Subject: Arc welding robot arm for our cells

We build welding cells for small fabricators and need a six-axis arc welding robot arm of our own. It should carry its wire, feeder and MIG torch, and stand on the floor beside the fixture. We expect to sell 1,200 a year. Our customers compare prices, so this is a middle-priced product.

It must reach 1,454 mm from its vertical axis to the wrist centre and carry 6 kg at the tool flange, torch included. It also has to weld close to its own column. The three main axes should manage 150°/s and the wrist axes 200°/s, with ±150° of swing at the base. Repeatability should be ±0.1 mm. The last 400 mm behind the wrist must pass between clamps 220 mm apart, and nothing may snag when the torch goes round a tube.

Welding is with 1.2 mm steel wire at 200 A, 60% duty, amid spatter and grinding dust. Wire comes on ISO 544 S300 spools (103 mm wide, bore 50.5 mm, up to 15 kg) and on 12 kg spools of 250 x 72 mm.

Our floor plates have four M16 anchors on a 260 mm square. Our forklift and floors allow 230 kg with wire. Our cabinet holds the drives and supplies 220 V three-phase, 3.5 kW in all; its cables and the gas arrive behind the arm at floor level.

The arm must hold its pose when power fails and know its position when power returns; routine service must not lose it either. A knock on the torch must stop it. Welders will change wire, torch parts and cables themselves.

## Design

**What the brief asks of the joints**

1. **Load case.** The worst case for the shoulder is the arm stretched level with 6 kg at the flange. With estimated link masses (lower arm 23 kg, elbow 22, feeder set 5, forearm 10, wrist 3), the gravity torque is (23×0.28 + 22×0.70 + 5×0.50 + 10×1.06 + 3×1.28 + 6×1.38)×9.81 = 462 N m. The elbow needs about 121 N m in the same way. The wrist bend needs 6×0.10×9.81 plus 1.5 for the wrist itself, about 7.4 N m.

**Layout: where the weight sits**

2. **Reach.** The shoulder stands 170 mm ahead of the waist axis and 420 mm up. The lower arm is 614 mm long. The forearm axis lies 200 mm above the elbow and runs 640 mm to the wrist centre. Stretched: 170 + 614 + √(200² + 640²) = 1,454.5 mm.

3. **Open chain, no parallel link.** A link would let the elbow drive sit at the shoulder. That drive weighs about 7.6 kg, so the saving is 7.6×0.614×9.81 = 46 N m of 462. In return the link locks as its bars come into line, and the arm could not fold to weld near its column. The drive stays at the elbow, which swings 220°. The shoulder drive is rated at 620 N m, so no balancer is needed.

4. **Spool on the turntable, feeder behind the elbow.** A 15 kg spool beside the feeder would add 15×0.50×9.81 = 74 N m at the shoulder; on the turntable it adds none. The feeder stays high so that it pushes wire through only 832 mm of torch cable.

5. **Torch cable through the arm.** An outside cable is cheaper and quicker to change, but its loop catches on clamps. The cable therefore runs through a 50 mm tube in the roll axis, between two forearm beams and through a 25 mm liner in the wrist.

**Keeping the wrist slim around a cable**

6. **Wrist motors in the forearm.** A 40 mm motor beside the 114 mm twist reducer would reach 57 + 40 = 97 mm from the torch axis, where the reducer alone takes 57, and could strike clamps close to the weld. Both motors instead sit about 250 and 310 mm behind the wrist and drive by belts in the beams. The twist drive continues through mitre and spur gears round the open centre. The price is coupling: bending turns the twist, and the controller must correct it.

7. **Width.** The beams stand 116 mm apart and the covers end 99 mm either side of the centre, 198 mm in all. The lower arm bows sideways, its inner face up to about 132 mm off centre, so the feeder behind the elbow can swing past it when the forearm rises.

**Six drives**

8. Each axis has a servo with a holding brake and absolute encoder, and a reducer with its own main bearing. Ratings are at the joint, the lesser of motor after losses and reducer.
   - Waist: 2 kW, 72/22×32.5 = 106 to 1, 490 N m rated. It carries no gravity torque. Its peak of 1,200 N m on about 60 kg m² gives 20 rad/s² before the rotor's own inertia.
   - Shoulder: 2 kW, 129 to 1, 620 N m against 462.
   - Elbow: 750 W, 121 to 1, 230 N m against 121.
   - Roll: 200 W, 80/48×50 = 83 to 1, 36 N m against the same 7.4 as the bend, with the wrist bent square.
   - Bend: 100 W, 80 to 1, 17 N m against 7.4. A 6 kg load may sit (17 − 1.5)/(6×9.81) = 0.26 m from the bend axis, or 160 mm beyond the flange.
   - Twist: 100 W, 2×30 = 60 to 1, 12 N m. A load centred 70 mm aside needs 4.1.

9. **Joint screws.** Ten M12 on a 112 mm circle hold the lower arm. At 45 kN each and a friction of 0.15 they carry 10×45×0.15×0.056 = 3.8 kN m, twice the 1,850 N m peak. At waist, shoulder and elbow a diamond pin clocks the joint and leaves centring to the pilot.

10. **End stops.** Polyurethane buffers catch the shoulder and elbow just past their range; at the waist a cast lug meets a bare stop. Whether they bear 60×2.95²/2 = 261 J at full speed, plus the rotor's share, must be worked out, or a buffer added. The wrist axes have no stops of their own, and the controller alone limits them.

**Iron below, aluminium above**

11. Base, turntable and lower arm are ductile iron. An aluminium lower arm would save about 13 kg, only 36 N m at the shoulder, and the same section would bend 2.4 times as far. The elbow is the reverse: its casting of roughly 12 kg would gain 20 kg in iron and add about 137 N m, using up most of the shoulder's margin. Elbow, forearm and wrist are A356, ordered in the T6 temper.

**Current, gas and signals**

12. At 60% duty, 200 A heats like 200×√0.6 = 155 A. The supply cable has 35 mm² (4.4 A/mm²) and the torch cable 3×16 mm² (3.2 A/mm²). The nozzle and neck tube are insulated from the current.

13. One connector takes motor, encoder and feeder lines; welding current and gas have their own terminals. The harness rises through a 54 mm sleeve in the waist, loops past the shoulder and is clipped inside the lower arm; the welding cable and gas hose run along its outside. Wrist leads, which wear first, unplug in a box on the elbow.

14. A lithium cell feeds the encoders. It is changed with the cabinet on, while the drives' 5 V feeds them instead. Through the open hatch, fingers can then reach the backs of the welding terminal and the motor lines, which may be live. All six motors must get encoders that count turns without a cell, so that cell and hatch go; the drives must be able to read them, and the price may rise. Their length must be checked too: the covers of the waist and shoulder motors leave 4 mm behind today's encoders. The leads must be laid out anew without the cell's, and the torch cable's 21 mm rear end must still pass the 25 mm wrist liner. A sprung sensor behind the torch opens the stop circuit when knocked.

**Making 1,200 a year**

- Large bodies: sand cast over one core, then machined. The volume repays patterns, and cores give the cable rooms. Draft is 1 to 2° on most walls.
- Motor covers and spool guard: injection moulded, 3 mm walls.
- Brackets, lids and motor plates: laser-cut steel, bent where needed. Belt motor plates have slots for ±2 mm of tensioning.
- Shafts, sleeves, flange and torch parts: turned; bearing seats on shafts ground.
- Gaskets: die cut.
- Bought: servos, reducers, belts, pulleys, mitre gears, bearings, seals, feeder, gas valve, torch neck and cable, shock sensor, connectors.

**Assembly and service**

1. Bolt the waist reducer under the turntable, lower both onto the base and screw the carrier from below.
2. Fit the waist motor, shoulder reducer, shoulder motor and lower arm.
3. Build the elbow with its drives on the bench and bolt it on.
4. Build wrist and forearm together, slide the roll reducer into the elbow's barrel and screw it from the rear. Add belt, cover and guide tube.
5. Fit feeder, torch and wrist motors, then lay the harnesses and close the covers.
6. Fit the spool holder, pump in grease with the outlets open, and set each axis but the twist by a gauge blade in its zero slots. The tool flange has no slot yet and must get one, or a gauge of its own, to set the twist.

In service, two lock screws and the torch holder's three screws free the torch cable. Changing the battery through its hatch is no service job: both go, as point 14 asks.

**Check against the brief**

The model that follows still lacks what is asked for here and in point 14: its release waits for the encoders, the slimmer forearm and the open points below.

- Reach 1,454 mm: met.
- Payload 6 kg: met for static torque, with its centre on the twist axis and up to 160 mm beyond the flange. There the bend's 17 N m are used up, so the estimated 1.5 for the wrist must first be confirmed by weighing.
- Speed: met by gearing, 169°/s against 150 on the main axes and 300, 222 and 500°/s against 200 at the wrist. The motors of shoulder, elbow, roll and twist then make 3,400 to 5,000 rpm, above their rated 3,000, so only for short spells.
- Waist swing: met, ±167° against ±150°. Welding near the column: to be tested on real fixtures.
- Clamp gap 220 mm: met only with the roll axis near zero, at 198 mm. Rolled by about 35°, the forearm's corners span some 230 mm: missed. The belt covers need rounder edges and the beams less height toward the elbow, until they clear 220 mm at every roll angle; stiffness and room for the belts must be worked out anew.
- Snagging: to be tested at full bend, where the torch cable may rise out of the open gap between the beams. The wire conduit still loops outside behind the elbow, as drawn up to about 330 mm to one side: its sweep must be worked out for all poses, and a guide added where it can catch.
- Repeatability ±0.1 mm: to be tested.
- 200 A at 60%: conductors sized; heating of the air-cooled neck to be tested.
- Both spools: met for size. The 50 mm spindle takes the 50.5 mm bore and 103 mm width, the guard clears the S300's 150 mm radius by 8 mm, and a 31 mm spacer fills the narrow one. The bracket's strength under 15 kg in a hard stop is to be worked out.
- Anchors: pattern met, four 18 mm holes on a 260 mm square. Strength isn't shown: over the diagonal the shoulder's peak alone pulls 1,850/0.368 = 5.0 kN on one. Weight and the other axes' forces must be added, and the anchors' rating asked of the buyer.
- Mass: met against 230 kg, about 193 kg estimated with a 12 kg spool, 196 kg with a 15 kg one.
- 220 V: met. 3.5 kW: to be tested; the motors' plates add up to 5.15 kW, so the limit rests on their not working fully together. The controller must cap the draw of motors, brakes and feeder together at 3.5 kW, at the cost of some acceleration; whether the buyer's cabinet can do so is still to be asked.
- Cables and gas behind the arm: met, on a plate centred 76 mm above the floor.
- Power failure, kept position and knock: provided for by brakes, battery-fed encoders and sensor; to be tested. Changing the wrist leads cuts the cell off from bend and twist, whose position is then lost: missed there, until the encoders of point 14 are in.
- Spatter and dust: the connector plate, hatch, junction lid and wrist belt covers have gaskets, the floor plate, roll belt cover and motor covers have none, and the motors' plugs are sealed; to be tested, with gaskets added where dust gets in.
- Changes by welders: provided for by the spool's hand nut, screwed torch parts, lock screws and wrist plugs; to be tested.
- Price: not costed; quotes for 1,200 a year are needed first.

Weak spots still open: roll and twist together turn the torch cable up to 400° each way over 832 mm, so it is a wear part, whose life at that twist must be tested before release. The elbow and roll motors stand exposed to spatter and need shields, which the model lacks. Some cast edges and the zero slots need deburring by hand.

design.py (build123d, millimetres) builds the pieces and their assembly, and ends with product, the parts list, where each made piece names the folder of its shop programs. Its other words: bodies: what moves as one, the first standing still; joins: how the copies of a body hold; joints: a tree, each at 0 in the pose drawn; couples: gears, screws, belts and cables; cables: drawn only; order: each copy with the way it comes from, and how far; show: about six seconds of the product at work; stands: false if it is held, hung or bolted down; mounted: what a wall, door or bench holds; yearly: how many are made in a year; spec: the ratings, loads, sizes and flows of such a product; drives: what moves each axis; tools: tool points with their payload; harnesses: wires and cables with their ends, holds and runs, cut to length. Part 1 of 5:

FILE: design.py
"""Six-axis arc welding robot of 1454 reach and 6 kg payload, with spool, feeder and through-arm torch."""
import math
from functools import cache
from typing import NamedTuple

from build123d import *


# ---------------------------------------------------------------- axes and pose
SHOULDER_X, SHOULDER_Z = -170, 420
ARM_LENGTH = 614
ROLL_Z = 200  # elbow axis to forearm axis
WRIST_X = -640
FLANGE_Z = -100
LEAN, BEND = 20, 74

FLOOR = Location()
ARM = Pos(SHOULDER_X, 0, SHOULDER_Z) * Rot(0, LEAN, 0)
ELBOW = ARM * Pos(0, 0, ARM_LENGTH)
FORE = ELBOW * Pos(0, 0, ROLL_Z)
WRIST = FORE * Pos(WRIST_X, 0, 0) * Rot(0, 90 - BEND, 0)
X, Y, Z = Vector(1, 0, 0), Vector(0, 1, 0), Vector(0, 0, 1)

# ---------------------------------------------------------------- house standards
DRAFT = 1.5
STOCK = 3  # on cast faces that are machined
LEAD = 0.5  # lead-in chamfer
EDGE_BREAK = 0.35  # on cut edges that a hand meets; on castings by hand where no cutter reaches
DRILL_POINT = 0.6  # the length of a 118 degree point over its radius
PLAY = 0.04  # off the diameter of a spigot or shaft that slips in
PRESS, LIGHT_PRESS, MINIATURE_PRESS = 0.02, 0.008, 0.004  # on the diameter of a pressed seat, and of the k5 seats of a thin and a miniature bearing
BOND = 0.02  # play for retaining compound
O_RING_CORD, GROOVE_DEPTH, GROOVE_WIDTH = 2, 1.5, 2.7  # squeezed by 25%, filled to 78%
ON_FLOOR = (Align.CENTER, Align.CENTER, Align.MIN)
PITCH = {3: 0.5, 4: 0.7, 5: 0.8, 6: 1, 8: 1.25, 10: 1.5, 12: 1.75, 16: 1.5}  # M16 is the fine thread of a cable gland
TAP_DRILL = {3: 2.5, 4: 3.3, 5: 4.2, 6: 5, 8: 6.8, 10: 8.5, 12: 10.2, 16: 14.5}
CLEARANCE = {3: 3.4, 4: 4.5, 5: 5.5, 6: 6.6, 8: 9, 10: 11, 12: 13.5}
COUNTERBORE = {3: 6.5, 4: 8, 5: 10, 6: 11, 8: 15, 10: 18, 12: 20}
CAP_HEAD = {3: (5.5, 2.5), 4: (7, 3), 5: (8.5, 4), 6: (10, 5), 8: (13, 6), 10: (16, 8), 12: (18, 10)}  # ISO 4762: head, key
PORT, PORT_PITCH, PORT_THREAD, PORT_PLUG = 10, 1, 12, 8  # grease ports are M10 x 1, for DIN 906 plugs
ZERO_SLOT = 6  # a gauge blade drops into a slot in each of two links when their axis is at zero


# ---------------------------------------------------------------- sketches and plain features
def seat(origin, out, across=None):
    """A place whose z points along out."""
    return Plane(origin, x_dir=across or (Y if abs(out.X) > 0.9 else X), z_dir=out).location


def point(place, x=0, y=0, z=0):
    return (place * Pos(x, y, z)).position


def way(place, direction=Z):
    return point(place, *direction) - place.position


def polar(r, angle):
    return r * math.cos(math.radians(angle)), r * math.sin(math.radians(angle))


def circle_of(d, count, first=0):
    return [polar(d / 2, first + 360 * k / count) for k in range(count)]


def grid(width, height, x=0, y=0):
    return [(x + i * width / 2, y + j * height / 2) for i, j in ((-1, -1), (1, -1), (1, 1), (-1, 1))]


def oblong(x0, x1, y0, y1, r=0):
    return [(x0, y0, r), (x1, y0, r), (x1, y1, r), (x0, y1, r)]


def side(y):
    """The sketch plane at y, drawn in x and z."""
    return Plane.XZ.offset(-y)


def outline(corners, inset=0):
    """A face through corners (x, y, radius), counter-clockwise, drawn in by inset."""
    spots, ends, edges = [Vector(c[0], c[1]) for c in corners], [], []
    for k, corner in enumerate(corners):
        come, go = (spots[k] - spots[k - 1]).normalized(), (spots[(k + 1) % len(spots)] - spots[k]).normalized()
        turn = math.atan2(come.cross(go).Z, come.dot(go))
        tip = spots[k] + Z.cross(come + go).normalized() * (inset / math.cos(turn / 2))
        r = max(corner[2] - inset * math.copysign(1, turn), 1) if len(corner) > 2 and corner[2] else 0
        leg = r * abs(math.tan(turn / 2))
        ends.append((tip - come * leg, tip + (go - come).normalized() * (r / math.cos(turn / 2) - r), tip + go * leg) if r else (tip,))
    for k, arc in enumerate(ends):
        if (arc[0] - ends[k - 1][-1]).length > 1e-6:
            edges.append(Edge.make_line(ends[k - 1][-1], arc[0]))
        if len(arc) > 1:
            edges.append(Edge.make_three_point_arc(*arc))
    return Face(Wire(edges))


def on_rim(corners, inset, near):
    """The spots of an outline, drawn in by inset, that lie nearest to those given."""
    rim = outline(corners, inset).outer_wire()
    return [tuple(round(v, 1) for v in rim.closest_points(Vector(*spot))[0])[:2] for spot in near]


def prism(corners, plane, height, draft=0, edge=0, inset=0):
    """An outline raised from a plane, with draft and a rounded far edge."""
    far = plane.offset(height)
    with BuildPart() as part:
        if draft:
            loft([plane * outline(corners, inset), far * outline(corners, inset + abs(height) * math.tan(math.radians(draft)))], ruled=True)
        else:
            extrude(plane * outline(corners, inset), amount=height, dir=plane.z_dir)
        if edge:
            fillet(part.faces().sort_by(Axis(far.origin, far.z_dir * height))[-1].edges(), edge)
    return part.part


def parted(corners, near, far, edges=(0, 0), inset=0, draft=DRAFT):
    """An outline in x and z, drafted both ways from the parting at y = 0."""
    with BuildPart() as part:
        add(prism(corners, side(0), near, draft, edges[0], inset))
        add(prism(corners, side(0), -far, draft, edges[1], inset))
    return part.part


def between(x0, x1):
    """All that lies between two end faces which are drafted both ways from the parting."""
    return parted(oblong(x0, x1, -400, 400), 200, 200, draft=1.1)


def level(z, along, across, fullness):
    """A smooth level section: along is its front, widest place and rear in x, across its two sides in y; a fullness of 2 is an ellipse."""
    spots = []
    for c, s in circle_of(2, 32):
        n = fullness[c > 0]
        r = (abs(c) ** n + abs(s) ** n) ** (-1 / n)
        spots.append(Vector(along[1] + (along[2 * (c > 0)] - along[1]) * r * abs(c), across[s > 0] * r * abs(s), z))
    return Face(Wire([Edge.make_spline(spots, periodic=True, parameters=list(range(33)))]))


def turned(profile, place=FLOOR):
    """A half section (radius, z, corner radius) revolved about the z of a place."""
    with BuildPart() as part:
        with BuildSketch(Plane.XZ):
            add(outline(profile))
        revolve(axis=Axis.Z)
    return part.part.moved(place)


def rod(d, z0, z1, place=FLOOR):
    return Solid.make_cylinder(d / 2, z1 - z0, Plane(place).offset(z0))


def ring(bore, d, z0, z1, c=0):
    """The half section of a ring with chamfers c."""
    a, b = bore / 2, d / 2
    return [(a + c, z0), (b - c, z0), (b, z0 + c), (b, z1 - c), (b - c, z1), (a + c, z1), (a, z1 - c), (a, z0 + c)] if c else [(a, z0), (b, z0), (b, z1), (a, z1)]


class Cut(NamedTuple):
    """A machined feature. A face, rim, pocket, groove or spot has its floor at the spots and clears depth above them;
    a drill, blind drill, ream, tap, port or bore has its mouth there and goes depth down."""
    name: str
    kind: str
    out: Vector
    spots: list
    size: object  # a diameter, or the floor as a face
    depth: float
    cored: float = 0  # the diameter that is open before


def flat(name, kind, out, plane, corners, above, inset=0):
    return Cut(name, kind, out, [plane.origin], plane * outline(corners, inset), above)


def zero_slot(start, out, along, length, depth):
    """A slot whose floor runs from start."""
    return flat("zero slot", "rim", out, Plane(seat(start, out, along)), oblong(0, length, -ZERO_SLOT / 2, ZERO_SLOT / 2, ZERO_SLOT / 2), depth)


def port(name, mouth, out, depth):
    return Cut(name, "port", out, [Vector(mouth)], PORT, depth)


def ring_recess(place, bore):
    """The seat of an O-ring round a grease way, in a face that looks along the z of a place."""
    return Cut("O-ring recess", "pocket", way(place), [point(place, z=-GROOVE_DEPTH)], bore + 2 * O_RING_CORD, GROOVE_DEPTH + 0.5)


def cutters(cuts):
    """The rooms that a list of machined features take out."""
    rooms = []
    for cut in cuts:
        if isinstance(cut.size, Face):
            rooms.append(Solid.extrude(cut.size, cut.out * cut.depth))
            continue
        r, deep, tip = cut.size / 2, -cut.depth, 0
        if cut.kind == "tap":
            core, end = TAP_DRILL[cut.size] / 2, deep - 2 * PITCH[cut.size]
            wall = [(core, end), (core, deep), (r, deep), (r, 0)]
        elif cut.kind == "port":
            core = r - PORT_PITCH / 2
            wall, tip = [(core, deep), (core, -PORT_THREAD), (r, -PORT_THREAD), (r, 2)], DRILL_POINT * core
        elif cut.kind == "blind drill":
            wall, tip = [(r, deep), (r, 0)], DRILL_POINT * r
        elif cut.kind == "bore":
            wall = [(r, deep), (r, -LEAD), (r + LEAD, 0)]
        else:
            wall = [(r, deep), (r, 0)] if cut.kind in ("drill", "ream") else [(r, 0), (r, cut.depth)]
        room = turned([(0, wall[0][1] - tip), *wall, (0, wall[-1][1])])
        rooms += [room.moved(seat(spot, cut.out)) for spot in cut.spots]
    return rooms


class Screws(NamedTuple):
    """A pattern of ISO 4762 screws. Their heads bear on the plane of place, and they pass through grip."""
    m: int
    length: float
    grip: float
    place: Location
    pattern: list = [(0, 0)]

    def spots(self, below=0):
        return [point(self.place, x, y, -below) for x, y in self.pattern]

    def holes(self):
        return Cut(f"holes for M{self.m}", "drill", way(self.place), self.spots(), CLEARANCE[self.m], self.grip + 0.5)

    def back_holes(self):
        return Cut(f"holes for M{self.m}", "drill", -way(self.place), self.spots(self.grip), CLEARANCE[self.m], self.grip + 0.5)

    def seats(self, above, d=None):
        return Cut(f"seats for M{self.m} heads", "spot", way(self.place), self.spots(), d or COUNTERBORE[self.m], above)

    def threads(self, depth=None):
        return Cut(f"M{self.m} threads", "tap", way(self.place), self.spots(self.grip), self.m, depth or math.ceil(self.length - self.grip + 2 * PITCH[self.m]))

    def at(self, place):
        return self._replace(place=place * self.place)


def tooth_flank(module, teeth, backlash):
    """An involute flank of 20 degrees from root to tip, as (radius, half the tooth's angle)."""
    pitch = module * teeth / 2
    base, root, tip = pitch * math.cos(math.radians(20)), pitch - 1.25 * module, pitch + module
    involute = lambda r: math.tan(math.acos(min(base / r, 1))) - math.acos(min(base / r, 1))
    half = (math.pi * module / 2 - backlash) / (2 * pitch) + involute(pitch)
    return [(r, math.degrees(half - involute(r))) for r in (root + (tip - root) * k / 5 for k in range(6))]


def gear_outline(module, teeth, backlash):
    flank, step = tooth_flank(module, teeth, backlash), 360 / teeth
    rise, fall = [Vector(*polar(r, -a)) for r, a in flank], [Vector(*polar(r, a)) for r, a in flank[::-1]]
    tooth = [Edge.make_spline(rise), Edge.make_three_point_arc(rise[-1], (flank[-1][0], 0), fall[0]), Edge.make_spline(fall),
             Edge.make_line(fall[-1], polar(flank[0][0], step - flank[0][1]))]
    return Face(Wire([edge.rotate(Axis.Z, k * step) for k in range(teeth) for edge in tooth]))


# ---------------------------------------------------------------- servos: 220 V, rated at 3000 rpm, 24 V brake, absolute encoder
class Servo(NamedTuple):
    watts: int
    torque: float
    amps: float
    grams: int
    frame: float
    corners: float  # across the cut corners
    length: float
    flange: float
    pilot: float
    pilot_height: float
    bolt_circle: float
    screw: int
    shaft: float
    shaft_length: float
    socket_z: float  # behind the flange's face
    angled: bool  # its plugs come out toward the flange

    def screws(self, length, place):
        return Screws(self.screw, length, self.flange, place * seat((0, 0, -self.flange), -Z), circle_of(self.bolt_circle, 4, 45))

    def seal_groove(self, place):
        return Cut("motor O-ring groove", "pocket", -way(place), [point(place, z=GROOVE_DEPTH)], self.pilot + 2 * GROOVE_WIDTH, GROOVE_DEPTH + 0.5, self.pilot - 20)

    def socket(self, k):
        """The mouth of the power (0) or the encoder (1) socket."""
        y = (2 * k - 1) * min(self.frame / 6, 11)
        return seat((self.frame / 2 + 8, y, -self.socket_z), Z, Y) if self.angled else seat((self.frame / 2 + 3, y, -self.socket_z), X, Y)

    def plug(self):
        return "Large" if self.angled else "Small"


SERVO_130 = Servo(2000, 6.4, 8.5, 9200, 130, 162, 164, 12, 110, 5, 145, 8, 22, 54, 104, True)
SERVO_80 = Servo(750, 2.4, 4.2, 3400, 80, 104, 165, 8, 70, 3, 90, 6, 19, 40, 78, True)
SERVO_60 = Servo(200, 0.64, 1.6, 1300, 60, 80, 102, 7, 50, 3, 70, 5, 14, 30, 79, False)
SERVO_40 = Servo(100, 0.32, 1.0, 650, 40, 54, 100, 5, 30, 2.5, 46, 3, 8, 25, 20, False)
KEY_WIDTH, KEY_LENGTH, KEY_SUNK, KEYWAY = 6, 20, 3.5, 2.8  # DIN 6885 A 6 x 6
FLAT = 0.5  # depth of the flat under a set screw
PLUG_SECTION = {"Large": (17, 15), "Small": (12, 10)}  # the motors' sealed plugs
PLUG_NOSE, PLUG_BODY, PLUG_LENGTH = 3, 10, 14


# ---------------------------------------------------------------- reducers, each with its own main bearing and seal
# Ratios and ratings are those of the stock sizes named; flanges and bolt circles are as ordered for this arm
class Reducer(NamedTuple):
    """The flange stands on z = 0, with its spigot below and the output face above."""
    name: str
    ratio: float
    grams: tuple  # case, output, input
    flange_d: float
    flange: float
    spigot_d: float
    spigot: float
    body_d: float
    body: float
    output_d: float
    output: float
    input_d: float
    case_m: int
    case_holes: list
    output_m: int
    output_holes: list
    dowel: float = 0  # its radius on the output face

    def seal_bore(self):
        return self.spigot_d - 2 * GROOVE_DEPTH

    def case_screws(self, length, place):
        return Screws(self.case_m, length, self.flange, place * Pos(0, 0, self.flange), self.case_holes)

    def output_screws(self, length, grip, place):
        return Screws(self.output_m, length, grip, place * Pos(0, 0, self.output + grip), self.output_holes)

    def dowel_hole(self, place):
        return Cut("dowel hole", "ream", -way(place), [point(place, 0, self.dowel, self.output)], DOWEL_D, DOWEL_LENGTH / 2 + 1)


def two_groups(d, count, step):
    """Two opposite groups of holes on a circle, step degrees apart."""
    return [polar(d / 2, middle + step * (k - (count - 1) / 2)) for middle in (0, 180) for k in range(count)]


DOWEL_D, DOWEL_LENGTH, SMALL_DOWEL_D, SMALL_DOWEL_LENGTH = 8, 16, 4, 10
WAIST_GEAR = Reducer("hollow cycloidal reducer 50C with centre gear, 32.5 to 1, 490 N m", 32.5, (8800, 1850, 2300), 222, 20, 182, 12, 182, 38, 150, 46, 80, 10, circle_of(204, 8, 22.5), 12, circle_of(118, 8, 22.5), 59)
SHOULDER_GEAR = Reducer("cycloidal reducer 80N with keyed input gear, 129 to 1, 784 N m", 129, (7850, 1600, 330), 189, 20, 160, 26, 160, 34, 140, 40, 36, 8, circle_of(174, 16, 11.25), 12, two_groups(112, 5, 26), 46)
ELBOW_GEAR = Reducer("cycloidal reducer 25N with keyed input gear, 121 to 1, 245 N m", 121, (3200, 700, 300), 138, 16, 110, 30, 110, 26, 94, 32, 32, 6, circle_of(124, 12, 15), 8, two_groups(72, 5, 28), 34)
ROLL_GEAR = Reducer("strain wave reducer, large-bore hollow unit 32, 50 to 1, 43 N m, bore 56", 50, (700, 800, 600), 132, 10, 100, 3, 108, 20, 104, 42, 76, 5, circle_of(120, 8, 22.5), 5, circle_of(93, 8, 22.5))
BEND_GEAR = Reducer("strain wave reducer, flat unit 17 with input shaft, 80 to 1, 22 N m", 80, (420, 160, 40), 80, 6, 30, 0.5, 62, 24, 50, 27, 16, 4, circle_of(72, 8, 22.5), 4, two_groups(38, 3, 32))
TWIST_GEAR = Reducer("strain wave reducer, flat hollow unit 25, 30 to 1, 27 N m, bore 29", 30, (730, 260, 160), 114, 8, 86, 24, 90, 9, 80, 11, 42, 4, circle_of(102, 8, 22.5), 4, circle_of(64, 6, 30))

# ---------------------------------------------------------------- belts: HTD 3M, 9 wide
BELT_PITCH, BELT_WIDTH, BELT_BACK, BELT_LAND, BELT_TOOTH = 3, 9, 0.8, 0.38, 1.15
PULLEY_HUB, PULLEY_FLANGE, PULLEY_FACE = 7.5, 1.2, 10.3
PULLEY_LENGTH = PULLEY_HUB + 2 * PULLEY_FLANGE + PULLEY_FACE
BELT_Z = PULLEY_HUB + PULLEY_FLANGE + PULLEY_FACE / 2


class Belt(NamedTuple):
    """The driven pulley stands at the origin and the motor's along x."""
    length: int
    driven: int
    driver: int

    def radii(self):
        return [teeth * BELT_PITCH / (2 * math.pi) for teeth in (self.driven, self.driver)]

    def centres(self):
        a, b = self.radii()
        runs = self.length - math.pi * (a + b)
        return (runs + math.sqrt(runs ** 2 - 8 * (a - b) ** 2)) / 4

    def slant(self):
        a, b = self.radii()
        return math.asin((a - b) / self.centres())

    def spot(self, s, h):
        """The point s along the loop and h outside its pitch line."""
        (a, b), c, t = self.radii(), self.centres(), self.slant()
        run, wrap = c * math.cos(t), b * (math.pi - 2 * t)
        if s < run:
            return (a + h) * math.sin(t) + s * math.cos(t), (a + h) * math.cos(t) - s * math.sin(t)
        if s < run + wrap:
            turn = math.pi / 2 - t - (s - run) / b
            return c + (b + h) * math.cos(turn), (b + h) * math.sin(turn)
        s -= run + wrap
        if s < run:
            return c + (b + h) * math.sin(t) - s * math.cos(t), -(b + h) * math.cos(t) - s * math.sin(t)
        turn = t - math.pi / 2 - (s - run) / a
        return (a + h) * math.cos(turn), (a + h) * math.sin(turn)

    def driven_place(self):
        return Rot(0, 0, 90 - math.degrees(self.slant()) + 180 / self.driven)

    def driver_place(self):
        past = (BELT_PITCH / 2 - self.centres() * math.cos(self.slant())) % BELT_PITCH
        return Pos(self.centres(), 0, 0) * Rot(0, 0, 90 - math.degrees(self.slant() + past / self.radii()[1]))


ROLL_BELT, BEND_BELT, TWIST_BELT = Belt(420, 80, 48), Belt(597, 30, 30), Belt(720, 30, 30)


# ---------------------------------------------------------------- cable clips: rubber-lined P-clips, M5
CLIP_WALL, CLIP_LEG, CLIP_WIDTH = 2.3, 1.6, 12


class Clip(NamedTuple):
    """The screw stands at the origin; the bundle runs along y, on the -x side of it."""
    d: float
    place: Location

    def eye(self):
        return self.place * Pos(-self.d / 2 - 8, 0, self.d / 2 + CLIP_WALL)

    def screw(self):
        return Screws(5, 8, CLIP_LEG, self.place * Pos(0, 0, CLIP_LEG))

    def land(self, above):
        return flat("clip seat", "pocket", way(self.place), Plane(self.place), oblong(-self.d - 13, 9, -9, 9, 6), above)

    def at(self, place):
        return self._replace(place=place * self.place)


MAIN_BUNDLE, ARM_BUNDLE, WELD_BUNDLE, WRIST_BUNDLE = 19, 15, 17, 10


# ---------------------------------------------------------------- end stops
STOP_Y, PAST_RANGE = 73, 1


class Stops(NamedTuple):
    """A cast horn with a buffer on each end, which a lug of the lower arm meets squarely just past the range."""
    centre: tuple
    swing: tuple  # the lug's directions at the ends of the range, in degrees from z toward x
    lug: float  # across its two faces
    r: float
    d: float  # the buffer's diameter, height, thread and stud
    height: float
    m: int
    stud: float

    def struck(self):
        """The lug's middle at each stop: x outward, z along the axis, and the side in y on which the buffer lies."""
        return [(seat(self.centre, Y, Z) * Rot(0, 0, angle + sign * PAST_RANGE), sign) for angle, sign in zip(self.swing, (-1, 1))]

    def seats(self):
        along, up = polar(1, DRAFT)
        return [place * seat((self.r, sign * (self.lug / 2 + self.height), STOP_Y), Vector(0, -sign * along, up)) for place, sign in self.struck()]

    def threads(self, depth=None):
        return [Cut("buffer thread", "tap", way(place), [place.position], self.m, depth or self.stud + 3) for place in self.seats()]

    def horn(self, land, clear):
        """It stands on the parting, and above the land it keeps outside the radius clear."""
        face, rim = self.lug / 2 + self.height - STOP_Y * math.tan(math.radians(DRAFT)), self.r + self.d / 2 + 5
        end = [(self.r - 32, face), (rim, face), (rim, face + 0.7 * self.d)]
        corners = [point(place, x, sign * y) for place, sign in self.struck() for x, y in end[::-sign]]
        with BuildPart() as horn:
            add(prism([(corner.X, corner.Z, 4) for corner in corners], side(0), -STOP_Y - self.d / 2, DRAFT))
            add(turned([(0, land - 2), (clear, land - 2), (clear + 1.5, land + 40), (0, land + 40)], seat(self.centre, Y)), mode=Mode.SUBTRACT)
        return horn.part


# ---------------------------------------------------------------- base
DRUM_R, DRUM_TOP, DRUM_WALL = 153, 170, 14
SOLE, FOOT_TOP, FOOT_HALF, PAD_TOP = 6, 21, 155, 25
PAD_FROM, PAD_TO = 80, 165
ANCHORS, ANCHOR_HOLE = grid(260, 260), 18  # for M16 anchors
FIXTURE_HOLES = grid(142, 294)
DECK_UNDER, DECK_TOP, CELLAR_R = 50, 66, 112
BOX_END, BOX_TOP, BOX_NECK, BOX_HALF, BOX_WALL = 303, 145, 82, 117, 9
BOX_PLAN = [(100, -BOX_NECK), (185, -BOX_NECK, 45), (232, -BOX_HALF, 45), (BOX_END + 6, -BOX_HALF, 4), (BOX_END + 6, BOX_HALF, 4), (232, BOX_HALF, 45), (185, BOX_NECK, 45), (100, BOX_NECK)]
PANEL = seat((BOX_END, 0, 76), X)
PANEL_OUTLINE, PANEL_MOUTH = oblong(-112, 112, -67, 67, 6), oblong(-97, 97, -52, 52, 10)
PANEL_SHEET, GASKET = 5, 1
WAIST_STOP, STOP_PLINTH = oblong(160, 192, -14, 14, 8), oblong(144, 222, -26, 26, 5)
SLEEVE_D, SLEEVE_BORE, SLEEVE_FLANGE_D, SLEEVE_FLANGE, SLEEVE_TOP = 60, 54, 88, 4, 180
WAIST_REDUCER = seat((0, 0, DECK_TOP + WAIST_GEAR.output), -Z)
CARRIER_SCREWS = WAIST_GEAR.output_screws(30, DECK_TOP - DECK_UNDER - 2, WAIST_REDUCER)
PANEL_SCREWS = Screws(5, 14, PANEL_SHEET + GASKET, PANEL * Pos(0, 0, PANEL_SHEET + GASKET), [*grid(208, 118), (0, -59), (0, 59)])
FLOOR_PLATE_D, FLOOR_SHEET, FLOOR_SEAT = 262, 2, 9
FLOOR_SCREWS = Screws(5, 10, FLOOR_SHEET, seat((0, 0, FLOOR_SEAT - FLOOR_SHEET), -Z), circle_of(244, 4, 45))
CELLAR_BOSS = 41  # the clips hang under the deck
BASE_CLIPS = [Clip(MAIN_BUNDLE, seat((86, -32, CELLAR_BOSS), -Z, -Y)), Clip(WELD_BUNDLE, seat((86, 32, CELLAR_BOSS), -Z, Y))]
EARTH_LUG = 0.8
EARTH_SCREW = Screws(5, 8, EARTH_LUG, seat((62, -66, DECK_UNDER + 1.5 - EARTH_LUG), -Z))  # bonds the frame to the protective conductor
# The waist's old grease leaves through the reducer's carrier and a gallery in the deck
DRAIN_Y, DRAIN_Z, DRAIN_D, DRAIN_RING = 65, 58.5, 8, 10
DRAIN = Pos(0, DRAIN_Y, DECK_TOP)
BASE_PORTS = [port("waist grease outlet", (0, DRUM_R - 1, DRAIN_Z), Y, DRUM_R - 1 - DRAIN_Y)]
BASE_CUTS = [
    Cut("feet", "face", -Z, [(x * 0.94, y * 0.94, 0) for x, y in ANCHORS], 118, STOCK + 1),
    Cut("floor plate recess", "pocket", -Z, [(0, 0, FLOOR_SEAT)], FLOOR_PLATE_D + 2, FLOOR_SEAT + STOCK, 2 * CELLAR_R - 4),
    flat("clip seats", "pocket", -Z, Plane.XY.offset(CELLAR_BOSS), oblong(71, 101, -47, 47, 11), STOCK + 1),
    *[flat("locating face", "pocket", -Z, Plane.XY.offset(PAD_TOP), oblong(-PAD_TO - 24, 2 - PAD_TO, y - 44, y + 44, 11), PAD_TOP + 1) for y in (-122, 122)],
    CARRIER_SCREWS.seats(6), CARRIER_SCREWS.holes(), Cut("bare land for the earth lug", "pocket", -Z, [EARTH_SCREW.spots(EARTH_LUG)[0] + Vector(-9, -6)], 38, 4), EARTH_SCREW.threads(8.5),
    FLOOR_SCREWS.threads(), *[clip.screw().threads() for clip in BASE_CLIPS],
    Cut("drum rim", "face", Z, [(0, 0, DRUM_TOP)], 2 * DRUM_R, STOCK + 1, 2 * (DRUM_R - DRUM_WALL - 6)),
    Cut("deck boss", "pocket", Z, [(0, 0, DECK_TOP + 4)], 180, STOCK + 1, 50),
    Cut("carrier pilot", "bore", Z, [(0, 0, DECK_TOP + 4)], WAIST_GEAR.output_d, 4, 50),
    Cut("sleeve recess", "bore", Z, [(0, 0, DECK_TOP)], SLEEVE_FLANGE_D, SLEEVE_FLANGE, 50),
    WAIST_GEAR.dowel_hole(WAIST_REDUCER), ring_recess(DRAIN, DRAIN_RING), Cut("grease drain", "blind drill", Z, [DRAIN.position], DRAIN_D, 6),
    zero_slot((8 - DRUM_R, 0, DRUM_TOP - 10), Z, -X, 12, 10),
    Cut("anchor seats", "spot", Z, [(x, y, PAD_TOP - 2) for x, y in ANCHORS], 34, 3),
    Cut("anchor holes", "drill", -Z, [(x, y, 0) for x, y in ANCHORS], ANCHOR_HOLE, PAD_TOP + 1),
    flat("panel face", "face", X, Plane(PANEL), oblong(-120, 120, -72, 72), 7), PANEL_SCREWS.threads()]


@cache
def base_skin():
    top, inner, parting = DRUM_TOP + STOCK, DRUM_R - DRUM_WALL, Plane.XY.offset(SOLE)
    with BuildPart() as skin:
        add(turned([(0, SOLE), (DRUM_R, SOLE), (DRUM_R - 3.5, top), (0, top)]))
        add(prism(oblong(-FOOT_HALF, FOOT_HALF, -FOOT_HALF, FOOT_HALF, 30), parting, FOOT_TOP - SOLE, 2, 3))
        pad = oblong(PAD_FROM, PAD_TO, PAD_FROM, PAD_TO, 24)
        with PolarLocations(0, 4):
            add(prism(pad, parting, PAD_TOP - SOLE, 2, 3))
            add(prism(pad, parting, -SOLE - STOCK, 2))
        add(prism(BOX_PLAN, parting, BOX_TOP - SOLE, 1.2, 1))
        add(prism(WAIST_STOP, Plane.XY.offset(BOX_TOP - 2), DRUM_TOP - BOX_TOP, 4, 5))
        add(prism(STOP_PLINTH, Plane.XY.offset(BOX_TOP - 2), 7, 8))
        add(turned([(0, DECK_TOP + 7), (84, DECK_TOP + 7), (88, DECK_TOP - 2, 3), (inner - 5, DECK_TOP - 2, 8), (inner - 1, top + 1), (0, top + 1)]), mode=Mode.SUBTRACT)
        add(prism(oblong(-11, 11, 80, inner + 5), Plane.XY.offset(DECK_TOP - 4), 7, 10))  # rib over the grease gallery
    return skin.part


@cache
def base_room():
    """The cellar under the deck, the cable way and the connector box"""
    with BuildPart() as room:
        add(prism(BOX_PLAN, Plane.XY.offset(SOLE + BOX_WALL), BOX_TOP - SOLE - 2 * BOX_WALL, inset=BOX_WALL + 2))
        add(prism(oblong(DRUM_R - 2, BOX_END - 14, SOLE + BOX_WALL + 0.5, BOX_TOP - BOX_WALL - 0.5, 6), side(150), 300), mode=Mode.INTERSECT)
        add(prism(PANEL_MOUTH, Plane(PANEL).offset(-20), 40))
        add(prism(oblong(-56, 56, SOLE + BOX_WALL + 1, DECK_UNDER - 1, 6), Plane.YZ.offset(60), 110))
        add(turned([(0, -10), (CELLAR_R, -10), (CELLAR_R, FOOT_TOP + 3, 4), (DRUM_R - 17, FOOT_TOP + 3, 8), (DRUM_R - 17, DECK_UNDER, 8), (SLEEVE_D / 2, DECK_UNDER, 8), (SLEEVE_D / 2 - 1, DECK_TOP + 20), (0, DECK_TOP + 20)]))
        add(prism(oblong(77, 95, -42, 42, 8), Plane.XY.offset(DECK_UNDER + 1), CELLAR_BOSS - STOCK - DECK_UNDER - 1, 4), mode=Mode.SUBTRACT)
    return room.part


def make_base():
    with BuildPart() as base:
        add(base_skin())
        add(base_room(), mode=Mode.SUBTRACT)
        add(cutters(BASE_CUTS + BASE_PORTS), mode=Mode.SUBTRACT)
        with Locations(*FIXTURE_HOLES):
            Hole(CLEARANCE[6] / 2)
    return base.part


# ---------------------------------------------------------------- turntable
TABLE_UNDER, TABLE_WALL, TABLE_TOP = 173, 10, 300
# Level sections of the bowl: z, reach to the front, reach to the rear, half width, fullness of the front.
BOWL = [(165, 148, 152, 153, 2), (210, 172, 158, 152, 2.05), (255, 206, 166, 146, 2.3), (300, 235, 172, 134, 2.7), (345, 256, 174, 122, 3.2), (390, 267, 174, 112, 3.8), (435, 269, 174, 108, 4)]
BOWL_SIDE = [(-300, TABLE_UNDER - 20), (220, TABLE_UNDER - 20), (220, TABLE_TOP), (-70, TABLE_TOP, 28), (-74, 412), (-300, 412)]
RING_R, RING_NEAR, RING_FAR = 102, -32, 52
MOTOR_FLOOR = 2  # y of the shoulder and elbow motors' flanges
WAIST_MODULE, WAIST_PINION_TEETH, CENTRE_TEETH, WAIST_FACE, WAIST_BACKLASH = 2, 22, 72, 14, 0.1
WAIST_MOTOR_X, WAIST_MOTOR_Z = WAIST_MODULE * (WAIST_PINION_TEETH + CENTRE_TEETH) / 2, 188
TOWER_X, TOWER_R, TOWER_BORE, TOWER_TOP = 90, 103, 180, 305
GEAR_ROOF, SEAL_D, SEAL_WIDTH = 162, 75, 8
SHOULDER_AXIS = seat((SHOULDER_X, 0, SHOULDER_Z), Y)
SHOULDER_REDUCER = SHOULDER_AXIS * Pos(0, 0, RING_FAR)
WAIST_MOTOR = seat((WAIST_MOTOR_X, 0, WAIST_MOTOR_Z), -Z, -Y)
SHOULDER_MOTOR = seat((SHOULDER_X, MOTOR_FLOOR, SHOULDER_Z), Y, -Z)
SHOULDER_COVER, WAIST_CAP = seat((SHOULDER_X, RING_NEAR, SHOULDER_Z), -Y), Pos(TOWER_X, 0, TOWER_TOP)
COVER_FOOT = 4
MOTOR_WELL = [(-69, -69, 24), (-28, -69, 4), (-28, -86, 11), (28, -86, 11), (28, -69, 4), (69, -69, 24), (69, 69, 24), (-69, 69, 24)]
SPOOL_PAD_Y, SPOOL_SHEET, HARNESS_PAD_Y, HARNESS_SHEET = -154, 5, 180, 5
CABLE_WINDOW = oblong(-62, 26, 218, 284, 22)
WAIST_LUG, WAIST_LUG_HALF = [(-182, 158, 4), (-156, 158, 4), (-156, 240), (-182, 240)], 16
SHOULDER_RANGE = (-145, 80)  # from upright
SHOULDER_STOPS = Stops((SHOULDER_X, 0, SHOULDER_Z), SHOULDER_RANGE, 50, 114, 30, 30, 8, 13)  # the stretched arm's 180 J press a buffer in by 17
WAIST_INLET, INLET_END = Vector(32, 149.5, 186), 74
SHOULDER_OUTLET = Pos(SHOULDER_X, 16, SHOULDER_Z) * Rot(0, 67.5, 0) * Pos(0, 0, RING_R - 0.4)
TURNTABLE_PORTS = [port("waist grease inlet", WAIST_INLET, Y, WAIST_INLET.Y - INLET_END + 1), port("shoulder grease outlet", SHOULDER_OUTLET.position, way(SHOULDER_OUTLET), 50)]
TURNTABLE_JIG_CUTS = TURNTABLE_PORTS + SHOULDER_STOPS.threads()
WAIST_CASE_SCREWS = WAIST_GEAR.case_screws(35, WAIST_REDUCER)
SHOULDER_CASE_SCREWS = SHOULDER_GEAR.case_screws(35, SHOULDER_REDUCER)
WAIST_MOTOR_SCREWS, SHOULDER_MOTOR_SCREWS = (SERVO_130.screws(25, motor) for motor in (WAIST_MOTOR, SHOULDER_MOTOR))
SHOULDER_COVER_SCREWS = Screws(4, 12, COVER_FOOT, SHOULDER_COVER * Pos(0, 0, COVER_FOOT), [polar(89, angle) for angle in (0, 116, 180, 244)])
WAIST_CAP_SCREWS = Screws(4, 12, COVER_FOOT, WAIST_CAP * Pos(0, 0, COVER_FOOT), circle_of(194, 4))
SPOOL_BRACKET_SCREWS = Screws(10, 20, SPOOL_SHEET, seat((0, SPOOL_PAD_Y - SPOOL_SHEET, 229), -Y), grid(100, 60))
HARNESS_BRACKET_SCREWS = Screws(6, 14, HARNESS_SHEET, seat((-20, HARNESS_PAD_Y + HARNESS_SHEET, 196), Y), [(-20, 0), (20, 0)])
TURNTABLE_CUTS = [
    Cut("waist reducer face", "face", -Z, [WAIST_REDUCER.position], 266, STOCK + 3, 146),
    Cut("waist reducer pilot", "bore", -Z, [WAIST_REDUCER.position], WAIST_GEAR.spigot_d, WAIST_GEAR.spigot + 1, 170),
    Cut("seal land", "pocket", -Z, [(0, 0, GEAR_ROOF)], SEAL_D + 14, STOCK, 50),
    Cut("seal seat", "bore", -Z, [(0, 0, GEAR_ROOF)], SEAL_D, SEAL_WIDTH, 50), WAIST_CASE_SCREWS.threads(),
    Cut("grease way", "blind drill", -Z, [(WAIST_INLET.X, INLET_END, GEAR_ROOF - 7)], PORT - PORT_PITCH, WAIST_INLET.Z - GEAR_ROOF + 8), zero_slot((-152, 0, 165), -Z, -X, 34, 7),
    Cut("cap face", "pocket", Z, [WAIST_CAP.position], 2 * TOWER_R + 6, STOCK + 1, TOWER_BORE - 4),
    Cut("waist motor seat", "pocket", Z, [WAIST_MOTOR.position], SERVO_130.corners + 4, STOCK + 1, 40),
    Cut("waist motor pilot", "bore", Z, [WAIST_MOTOR.position], SERVO_130.pilot, SERVO_130.pilot_height + 1, 40), SERVO_130.seal_groove(WAIST_MOTOR),
    WAIST_MOTOR_SCREWS.threads(18), WAIST_CAP_SCREWS.threads(),
    Cut("shoulder reducer face", "pocket", Y, [SHOULDER_REDUCER.position], 2 * RING_R + 2, STOCK + 1, 136),
    zero_slot(point(ARM, 0, RING_FAR - 8, RING_R - 7), Y, way(ARM), 12, 8),
    Cut("shoulder reducer pilot", "bore", Y, [SHOULDER_REDUCER.position], SHOULDER_GEAR.spigot_d, SHOULDER_GEAR.spigot + 1, 100),
    Cut("shoulder motor pilot", "bore", Y, [point(SHOULDER_REDUCER, z=-SHOULDER_GEAR.spigot - 1)], SERVO_130.pilot, 27, 90),
    SHOULDER_CASE_SCREWS.threads(),
    flat("harness pad", "face", Y, side(HARNESS_PAD_Y), oblong(-56, 16, 180, 212), STOCK + 1), HARNESS_BRACKET_SCREWS.threads(),
    Cut("cover face", "pocket", -Y, [SHOULDER_COVER.position], 192, STOCK + 2, 130),
    flat("shoulder motor seat", "pocket", -Y, Plane(SHOULDER_COVER).offset(RING_NEAR - MOTOR_FLOOR), oblong(-67, 67, -67, 67, 22), STOCK + 2),
    SERVO_130.seal_groove(SHOULDER_MOTOR), SHOULDER_MOTOR_SCREWS.threads(), SHOULDER_COVER_SCREWS.threads(),
    flat("spool pad", "face", -Y, side(SPOOL_PAD_Y), oblong(-72, 72, 178, 280), STOCK + 1), SPOOL_BRACKET_SCREWS.threads()]


def bowl(wall=0):
    """The turntable's body, which leans forward from the drum to the shoulder and is scooped on both sides."""
    sections = [level(z, (1.2 * wall - front, 0, rear - wall), (wall - half, half - wall), (fullness, 2)) for z, front, rear, half, fullness in BOWL]
    near, far, slant = RING_NEAR - STOCK + wall, RING_FAR + STOCK - 2 * wall, wall / 2
    with BuildPart() as body:
        loft(sections)
        add(parted(BOWL_SIDE, 170, 170, inset=wall), mode=Mode.INTERSECT)
        add(turned([(0, near), (97 + slant, near), (142 + slant, near - 30, 150), (262 + slant, near - 140), (0, near - 140)], SHOULDER_AXIS), mode=Mode.SUBTRACT)
        add(turned([(0, far), (131, far), (252, far + 125), (0, far + 125)], SHOULDER_AXIS), mode=Mode.SUBTRACT)
    return body.part


def below(z):
    """All that lies under a face at z which is drafted both ways from the parting."""
    rise = z + 200 * math.tan(math.radians(1.1))
    return prism([(-200, z - 30), (200, z - 30), (200, rise), (0, z), (-200, rise)], Plane.YZ.offset(-250), 500)


def motor_well():
    return prism(MOTOR_WELL, Plane(SHOULDER_COVER).offset(RING_NEAR - MOTOR_FLOOR + STOCK), 40, -2)


@cache
def turntable_skin():
    under, near, far = WAIST_REDUCER.position.Z - STOCK, RING_NEAR - STOCK + 0.5, RING_FAR + STOCK - 0.5
    with BuildPart() as skin:
        add(bowl())
        add(turned([(0, near), (RING_R - 1, near, 4), (RING_R, 0), (RING_R - 1.5, far), (0, far)], SHOULDER_AXIS))
        add(turned([(0, TABLE_UNDER - 4), (TOWER_R - 5, TABLE_UNDER - 4, 14), (TOWER_R, 250, 300), (TOWER_R, TOWER_TOP + STOCK), (0, TOWER_TOP + STOCK)], Pos(TOWER_X, 0, 0)))
        add(below(TABLE_UNDER - 1.5), mode=Mode.SUBTRACT)
        add(rod(WAIST_GEAR.flange_d, under - 2, TABLE_UNDER + 4))  # the hub that reaches down to the reducer
        add(rod(74, under - 2, TABLE_UNDER + 4, Pos(WAIST_MOTOR_X, 0, 0)))
        add(below(under - 1), mode=Mode.SUBTRACT)
        add(parted(WAIST_LUG, WAIST_LUG_HALF, WAIST_LUG_HALF, (3, 3)))  # waist stop lug
        add(prism(oblong(-65, 65, 184, 274, 14), side(-80), -80 - SPOOL_PAD_Y + STOCK, 1.5))
        add(prism(oblong(-54, 14, 182, 210, 12), side(125), 125 - HARNESS_PAD_Y - STOCK, 2))
        add(SHOULDER_STOPS.horn(RING_FAR, RING_R + 3))
        add(motor_well(), mode=Mode.SUBTRACT)
        add(turned([(0, -5), (51.5, -5), (51, 0), (52, 28), (76, 28), (77.5, far + 2), (0, far + 2)], SHOULDER_AXIS), mode=Mode.SUBTRACT)
    return skin.part


@cache
def turntable_room():
    """The hollow of the bowl, the motor's tower, the gear room and the cable ways"""
    floor = WAIST_MOTOR_Z + STOCK
    with BuildPart() as room:
        add(bowl(TABLE_WALL))
        add(rod(500, 150, floor - 5), mode=Mode.SUBTRACT)
        add(rod(2 * RING_R - 6, -60, 80, SHOULDER_AXIS), mode=Mode.SUBTRACT)
        add(rod(TOWER_BORE + 8, 150, floor, Pos(TOWER_X, 0, 0)), mode=Mode.SUBTRACT)
        add(rod(TOWER_BORE, floor, TOWER_TOP + 20, Pos(TOWER_X, 0, 0)))
        add(rod(21, INLET_END - 9, 160, seat((WAIST_INLET.X, 0, WAIST_INLET.Z), Y, -Z)), mode=Mode.SUBTRACT)  # rib over the grease way
        add(turned([(0, 95), (88, 95), (87, GEAR_ROOF - 2, 8), (SLEEVE_D / 2 + 3, GEAR_ROOF - 2), (SLEEVE_D / 2 + 3, floor + 5), (0, floor + 5)]))
        add(turned([(0, 121), (28, 121, 4), (29, floor + 5), (0, floor + 5)], Pos(WAIST_MOTOR_X, 0, 0)))
        add(prism(CABLE_WINDOW, side(50), -125, 1.5))
        add(prism(oblong(SHOULDER_X - 24, SHOULDER_X + 24, -24, 14, 10), Plane.XY.offset(300), 44))
        add(motor_well(), mode=Mode.SUBTRACT)
    return room.part


def make_turntable():
    with BuildPart() as turntable:
        add(turntable_skin())
        add(turntable_room(), mode=Mode.SUBTRACT)
        add(cutters(TURNTABLE_CUTS + TURNTABLE_JIG_CUTS), mode=Mode.SUBTRACT)
    return turntable.part


# ---------------------------------------------------------------- lower arm: z along it, bowed toward +y
ARM_HUB_R, ARM_HEAD_R, ARM_EDGE = 86, 72, 7
ARM_FLANK = [(84, 40), (76, 110), (67, 195), (60, 290), (56, 400), (59, 500), (68, 570)]  # half width, z
ARM_BOW = [(91, -110), (116, -110), (116, 0, 150), (184, 150, 260), (188, 335, 500), (134, 530, 200), (115, 585, 100), (115, 710),
           (87, 710), (87, 490, 400), (136, 275, 450), (130, 145, 130), (91, 68, 40)]
ARM_HOLLOW = [(124, 70), (200, 70), (200, 150), (172, 168, 10), (178, 330, 480), (134, 496, 4), (170, 500), (170, 556),
              (112, 556), (97, 530, 20), (97, 492, 200), (146, 276, 450), (140, 143, 130), (124, 108, 20)]
ARM_CORE = [(-40, 72, 30), (40, 72, 30), (58, 180, 60), (46, 370, 600), (45, 470, 60), (34, 554, 26), (-34, 554, 26), (-45, 470, 60), (-46, 370, 600), (-58, 180, 60)]
ARM_OPENING_D, ARM_OPENINGS = 60, (203, 462)
ELBOW_REDUCER = seat((0, 56, 0), Y)
ARM_FOOT, ARM_HEAD = seat((0, RING_FAR, 0), Y), Pos(0, 0, ARM_LENGTH) * ELBOW_REDUCER
ARM_PILOT, HUB_RING = 3, 16
# By friction alone the screws carry 3800 N m at the shoulder and 1200 N m at the elbow, twice the drives' peaks.
ARM_FOOT_SCREWS, ARM_HEAD_SCREWS = SHOULDER_GEAR.output_screws(30, 14, ARM_FOOT), ELBOW_GEAR.output_screws(30, 18, ARM_HEAD)
HUB_FACES = [place * seat((0, 0, gear.output), -Z) for gear, place in ((SHOULDER_GEAR, ARM_FOOT), (ELBOW_GEAR, ARM_HEAD))]
ELBOW_LUG_X, ELBOW_STOP_R, ELBOW_LUG, LUG_Y, ZERO_LUG, ZERO_LUG_Y = 32, 80, 18, 61, 14, 68
ELBOW_LUG_Z, SHOULDER_LUG_Y = ARM_LENGTH - ELBOW_STOP_R, STOP_Y - SHOULDER_STOPS.d / 2
ARM_PAD = [(128, 135, 2), (146, 135, 2), (151, 159, 2), (134, 159, 2)]  # a locating pad on each flank
ARM_CLIPS = [Clip(ARM_BUNDLE, seat((15, 168, ARM_OPENINGS[0] + 8), -Y)), Clip(ARM_BUNDLE, seat((15, 138, ARM_OPENINGS[1] + 6), -Y))]
ARM_WELD_CLIPS = [Clip(WELD_BUNDLE, seat((32, 188, 245), Y)), Clip(WELD_BUNDLE, seat((32, 175, 400), Y))]
GREASE_PLUGS = [ARM_FOOT * Pos(0, 0, SHOULDER_GEAR.output + 18), ARM_HEAD * Pos(0, 0, ELBOW_GEAR.output + 22)]
LOWER_ARM_CUTS = [
    *[cut for gear, place in ((SHOULDER_GEAR, ARM_FOOT), (ELBOW_GEAR, ARM_HEAD)) for cut in (
        Cut("hub face", "pocket", -Y, [point(place, z=gear.output - ARM_PILOT)], gear.output_d + 22, STOCK + 2),
        Cut("output pilot", "bore", -Y, [point(place, z=gear.output - ARM_PILOT)], gear.output_d, ARM_PILOT), gear.dowel_hole(place))],
    *[ring_recess(face, HUB_RING) for face in HUB_FACES],
    flat("zero lug", "pocket", -Y, side(ZERO_LUG_Y), oblong(ELBOW_LUG / 2 - ELBOW_LUG_X, ELBOW_LUG_X - ELBOW_LUG / 2, ELBOW_LUG_Z - 22, ELBOW_LUG_Z + 22, 11), ZERO_LUG_Y - LUG_Y + 2),
    *[flat("gap beside a stop lug", "rim", -Y, side(86), oblong(*sorted((sign * ZERO_LUG / 2, sign * (ELBOW_LUG_X - ELBOW_LUG / 2))), ELBOW_LUG_Z - 19, ELBOW_LUG_Z + 19, 7.5), 86 - ZERO_LUG_Y) for sign in (-1, 1)],
    zero_slot((0, ZERO_LUG_Y + 8, ELBOW_LUG_Z - 13), -Y, Z, 26, 8), zero_slot((0, SHOULDER_LUG_Y + 6, SHOULDER_STOPS.r - 20), -Y, Z, 40, 6),
    *[cut for clip in ARM_CLIPS for cut in (clip.land(5), Cut("thread land", "spot", Y, [point(clip.place, z=-12)], 10, 9), clip.screw().threads(14)._replace(out=Y, spots=[point(clip.place, z=-12)]))],
    ARM_FOOT_SCREWS.seats(38), ARM_FOOT_SCREWS.back_holes(), ARM_HEAD_SCREWS.seats(16), ARM_HEAD_SCREWS.back_holes(),
    Cut("grease plug seats", "spot", Y, [place.position for place in GREASE_PLUGS], 18, 16), Cut("grease ports", "tap", Y, [place.position for place in GREASE_PLUGS], 10, 26),
    *[cut for clip in ARM_WELD_CLIPS for cut in (flat("clip pad", "pocket", Y, Plane(clip.place), oblong(-80, 16, -14, 14, 8), 3), clip.screw().threads())]]


@cache
def lower_arm_skin():
    with BuildPart() as half:
        with BuildSketch(side(60)):
            with BuildLine():
                CenterArc((0, 0), ARM_HUB_R, -90, 90)
                Spline((ARM_HUB_R, 0), *ARM_FLANK, (ARM_HEAD_R, ARM_LENGTH), tangents=((0, 1), (0, 1)))
                CenterArc((0, ARM_LENGTH), ARM_HEAD_R, 0, 90)
                Line((0, ARM_LENGTH + ARM_HEAD_R), (0, -ARM_HUB_R))
            make_face()
        extrude(amount=140, dir=Y)
        add(prism(ARM_BOW, Plane.YZ, 100, 1.2), mode=Mode.INTERSECT)
        flanks = [face for face in half.faces() if abs(face.normal_at().Y) < 0.01 and face.center().X > 1]
        fillet([edge for face in flanks for edge in face.edges() if abs(edge.tangent_at(0.5).Y) < 0.9], ARM_EDGE)
        add(prism(oblong(LUG_Y, 95, ELBOW_LUG_Z - ELBOW_LUG / 2, ELBOW_LUG_Z + ELBOW_LUG / 2, 5), Plane.YZ, ELBOW_LUG_X + ELBOW_LUG / 2, DRAFT, 3))
        add(prism(oblong(SHOULDER_LUG_Y, 128, SHOULDER_STOPS.r - 16, SHOULDER_STOPS.r + 16, 3), Plane.YZ, SHOULDER_STOPS.lug / 2, DRAFT, 1))  # shoulder stop lug
        add(prism(ARM_PAD, Plane.YZ.offset(60), 15, DRAFT))
        for clip in ARM_WELD_CLIPS:
            x, y, z = clip.place.position
            add(prism(oblong(y - 12, y + 2.6, z - 11, z + 11, 3), Plane.YZ, x + 11, DRAFT))
    with BuildPart() as skin:
        add(half.part)
        mirror(about=Plane.YZ)
        for gear, place in ((SHOULDER_GEAR, ARM_FOOT), (ELBOW_GEAR, ARM_HEAD)):
            face, r = gear.output - ARM_PILOT, gear.output_d / 2 + 7
            ridge = prism([(-80, face - 1.8), (0, face - 4), (80, face - 1.8), (80, face + 20), (-80, face + 20)], side(80), 160).moved(place)
            add(turned([(0, face - 5), (r, face - 5), (r + 2, face + 16), (0, face + 16)], place) & ridge)
    return skin.part


@cache
def lower_arm_room():
    with BuildPart() as room:
        add(prism(ARM_HOLLOW, Plane.YZ.offset(-70), 140))
        add(prism(ARM_CORE, side(220), 150), mode=Mode.INTERSECT)
        for z, y in zip(ARM_OPENINGS, (150, 118)):
            add(rod(ARM_OPENING_D, y - 45, y, seat((0, 0, z), Y)))
        for clip in ARM_CLIPS:
            add(prism(oblong(-24, 8, -8, 8, 6), Plane(clip.place).offset(2), -16, -5), mode=Mode.SUBTRACT)
    return room.part


def make_lower_arm():
    with BuildPart() as arm:
        add(lower_arm_skin())
        add(lower_arm_room(), mode=Mode.SUBTRACT)
        add(cutters(LOWER_ARM_CUTS), mode=Mode.SUBTRACT)
    return arm.part


# ---------------------------------------------------------------- elbow housing: origin on the elbow axis
BARREL_R, BARREL_FRONT, BARREL_REAR, BULKHEAD = 77, -190, -18, 14
ROLL_AXIS = seat((0, 0, ROLL_Z), X)
ROLL_REDUCER = seat((BARREL_FRONT - 2, 0, 0), X)  # its flange is on the forearm

BULKHEAD_X = BARREL_FRONT - 2 + ROLL_GEAR.output
NECK_NEAR, NECK_FAR, CUP_R = -25, 53, 57
NECK = [(-62, -74, 74), (38, -74, 70), (106, -2, 26), (106, 56, 22), (52, 88, 24), (-26, 84, 26), (-26, 190, 22), (-176, 190, 22), (-176, 134, 22), (-112, 50, 160)]
HAUNCH = [(56, -108, -50, -16), (84, -132, -38, -22), (110, -158, -32, -30), (132, -180, -29, -46), (152, -188, -28, -62), (176, -189, -28, -71)]  # z, front, rear, near side
ROLL_MOTOR_X, ROLL_MOTOR_Y = -52, -ROLL_BELT.centres()
BELT_CASE = [(BARREL_R + 1, -BARREL_R - 1, BARREL_R + 1), (BARREL_R + 1, BARREL_R + 1, BARREL_R + 1), (-26, BARREL_R + 1, BARREL_R + 1), (-76, 47, 50), (ROLL_MOTOR_Y - 44, 44, 40),
             (ROLL_MOTOR_Y - 44, -44, 40), (-76, -47, 50), (-26, -BARREL_R - 1, BARREL_R + 1)]
RIM = 10  # a wall that takes cover screws
BELT_COVER, BELT_COVER_THICK = ROLL_AXIS * Pos(0, 0, BARREL_REAR), 8
JUNCTION = [(-187, 152, 42), (-97, 66, 18), (-32, 111.5, 20), (-32, 232, 26), (-187, 232, 42)]
JUNCTION_TOP, LID_SHEET = 130, 5
LID_TOP = JUNCTION_TOP + GASKET + LID_SHEET
OUTLET = seat((-67, NECK_NEAR - 2, 92), -Y)
OUTLET_D, OUTLET_FLANGE = 66, 6
GLAND, GLAND_FLATS, GLAND_HEIGHT, GLAND_BORE = 16, 20, 17, 10
FEEDER_GLAND = seat((-36, 72, 135), X)
TOP_PADS, TOP_PAD_Z = (-158, -87), ROLL_Z + 94
ELBOW_RANGE = (-75, 145)
ELBOW_STOPS = Stops((0, 0, 0), (180 - ELBOW_RANGE[1], 180 - ELBOW_RANGE[0]), 2 * ELBOW_LUG_X + ELBOW_LUG, ELBOW_STOP_R, 20, 15, 6, 10)  # the forearm's 35 J press a buffer in by 8
ELBOW_HORN_TAPPED = 19  # the buffers' threads run through the horn
ELBOW_MOTOR = seat((0, MOTOR_FLOOR, 0), Y, -X)
ROLL_SHEET, ROLL_SLOTS, TAKE_UP = 6, grid(81, 22, 0, 9), 2  # a motor plate slides by the take-up each way to tension its belt
ROLL_MOTOR = seat((ROLL_MOTOR_X - ROLL_SHEET, ROLL_MOTOR_Y, ROLL_Z), X, -Z)
ROLL_PLATE_SCREWS = Screws(4, 14, ROLL_SHEET, ROLL_MOTOR * Rot(0, 180, 0), ROLL_SLOTS)
FEEDER_SHEET = 5
ELBOW_CASE_SCREWS = ELBOW_GEAR.case_screws(30, ELBOW_REDUCER)
ELBOW_MOTOR_SCREWS, ROLL_MOTOR_SCREWS = SERVO_80.screws(20, ELBOW_MOTOR), SERVO_60.screws(12, ROLL_MOTOR)
BULKHEAD_SCREWS = ROLL_GEAR.output_screws(22, BULKHEAD, Pos(0, 0, ROLL_Z) * ROLL_REDUCER)
BELT_COVER_SCREWS = Screws(4, 12, 4, BELT_COVER * Pos(0, 0, 4), on_rim(BELT_CASE, RIM / 2, [(x, y * s) for x, y in ((64, 37), (-12, 73), (-140, 30)) for s in (1, -1)]))
BELT_DOWELS, DOWEL_STANDS = on_rim(BELT_CASE, RIM / 2, [(73, 0), (-150, 0)]), 4  # they centre the cover's bearing on the roll axis
DOWEL_SLOT = SMALL_DOWEL_D + 1  # the second stands in a slot of this length, which points at the first
LID_SPOTS = on_rim(JUNCTION, 7, [(-175, 220), (-175, 145), (-98, 70), (-36, 114), (-40, 225)])
LID_SCREWS = Screws(4, 14, LID_SHEET + GASKET, seat((0, LID_TOP, 0), Y), [(x, -z) for x, z in LID_SPOTS])
OUTLET_SCREWS = Screws(3, 8, 2, OUTLET * Pos(0, 0, 2), circle_of(54, 4, 45))
FEEDER_BRACKET_SCREWS = Screws(8, 20, FEEDER_SHEET, seat((87, NECK_NEAR - 2 - FEEDER_SHEET, 28), -Y), [(0, -16), (0, 16)])
GROMMET, GROMMET_GROOVE, GROMMET_FLANGE = 21, 11, 2  # split grommets fill the notches by which the bundles enter
GROMMET_Y = JUNCTION_TOP - GROMMET / 2
JUNCTION_CLIPS = [Clip(d, seat((x, GROMMET_Y - d / 2 - CLIP_WALL, z), Y) * Rot(0, 0, turn)) for d, x, z, turn in ((ARM_BUNDLE, -77, 115, -35), (WRIST_BUNDLE, -62, 206, -90))]
GROMMETS = [clip.eye() * Pos(0, past, 0) for clip, past in zip(JUNCTION_CLIPS, (21.4, 22.7))]
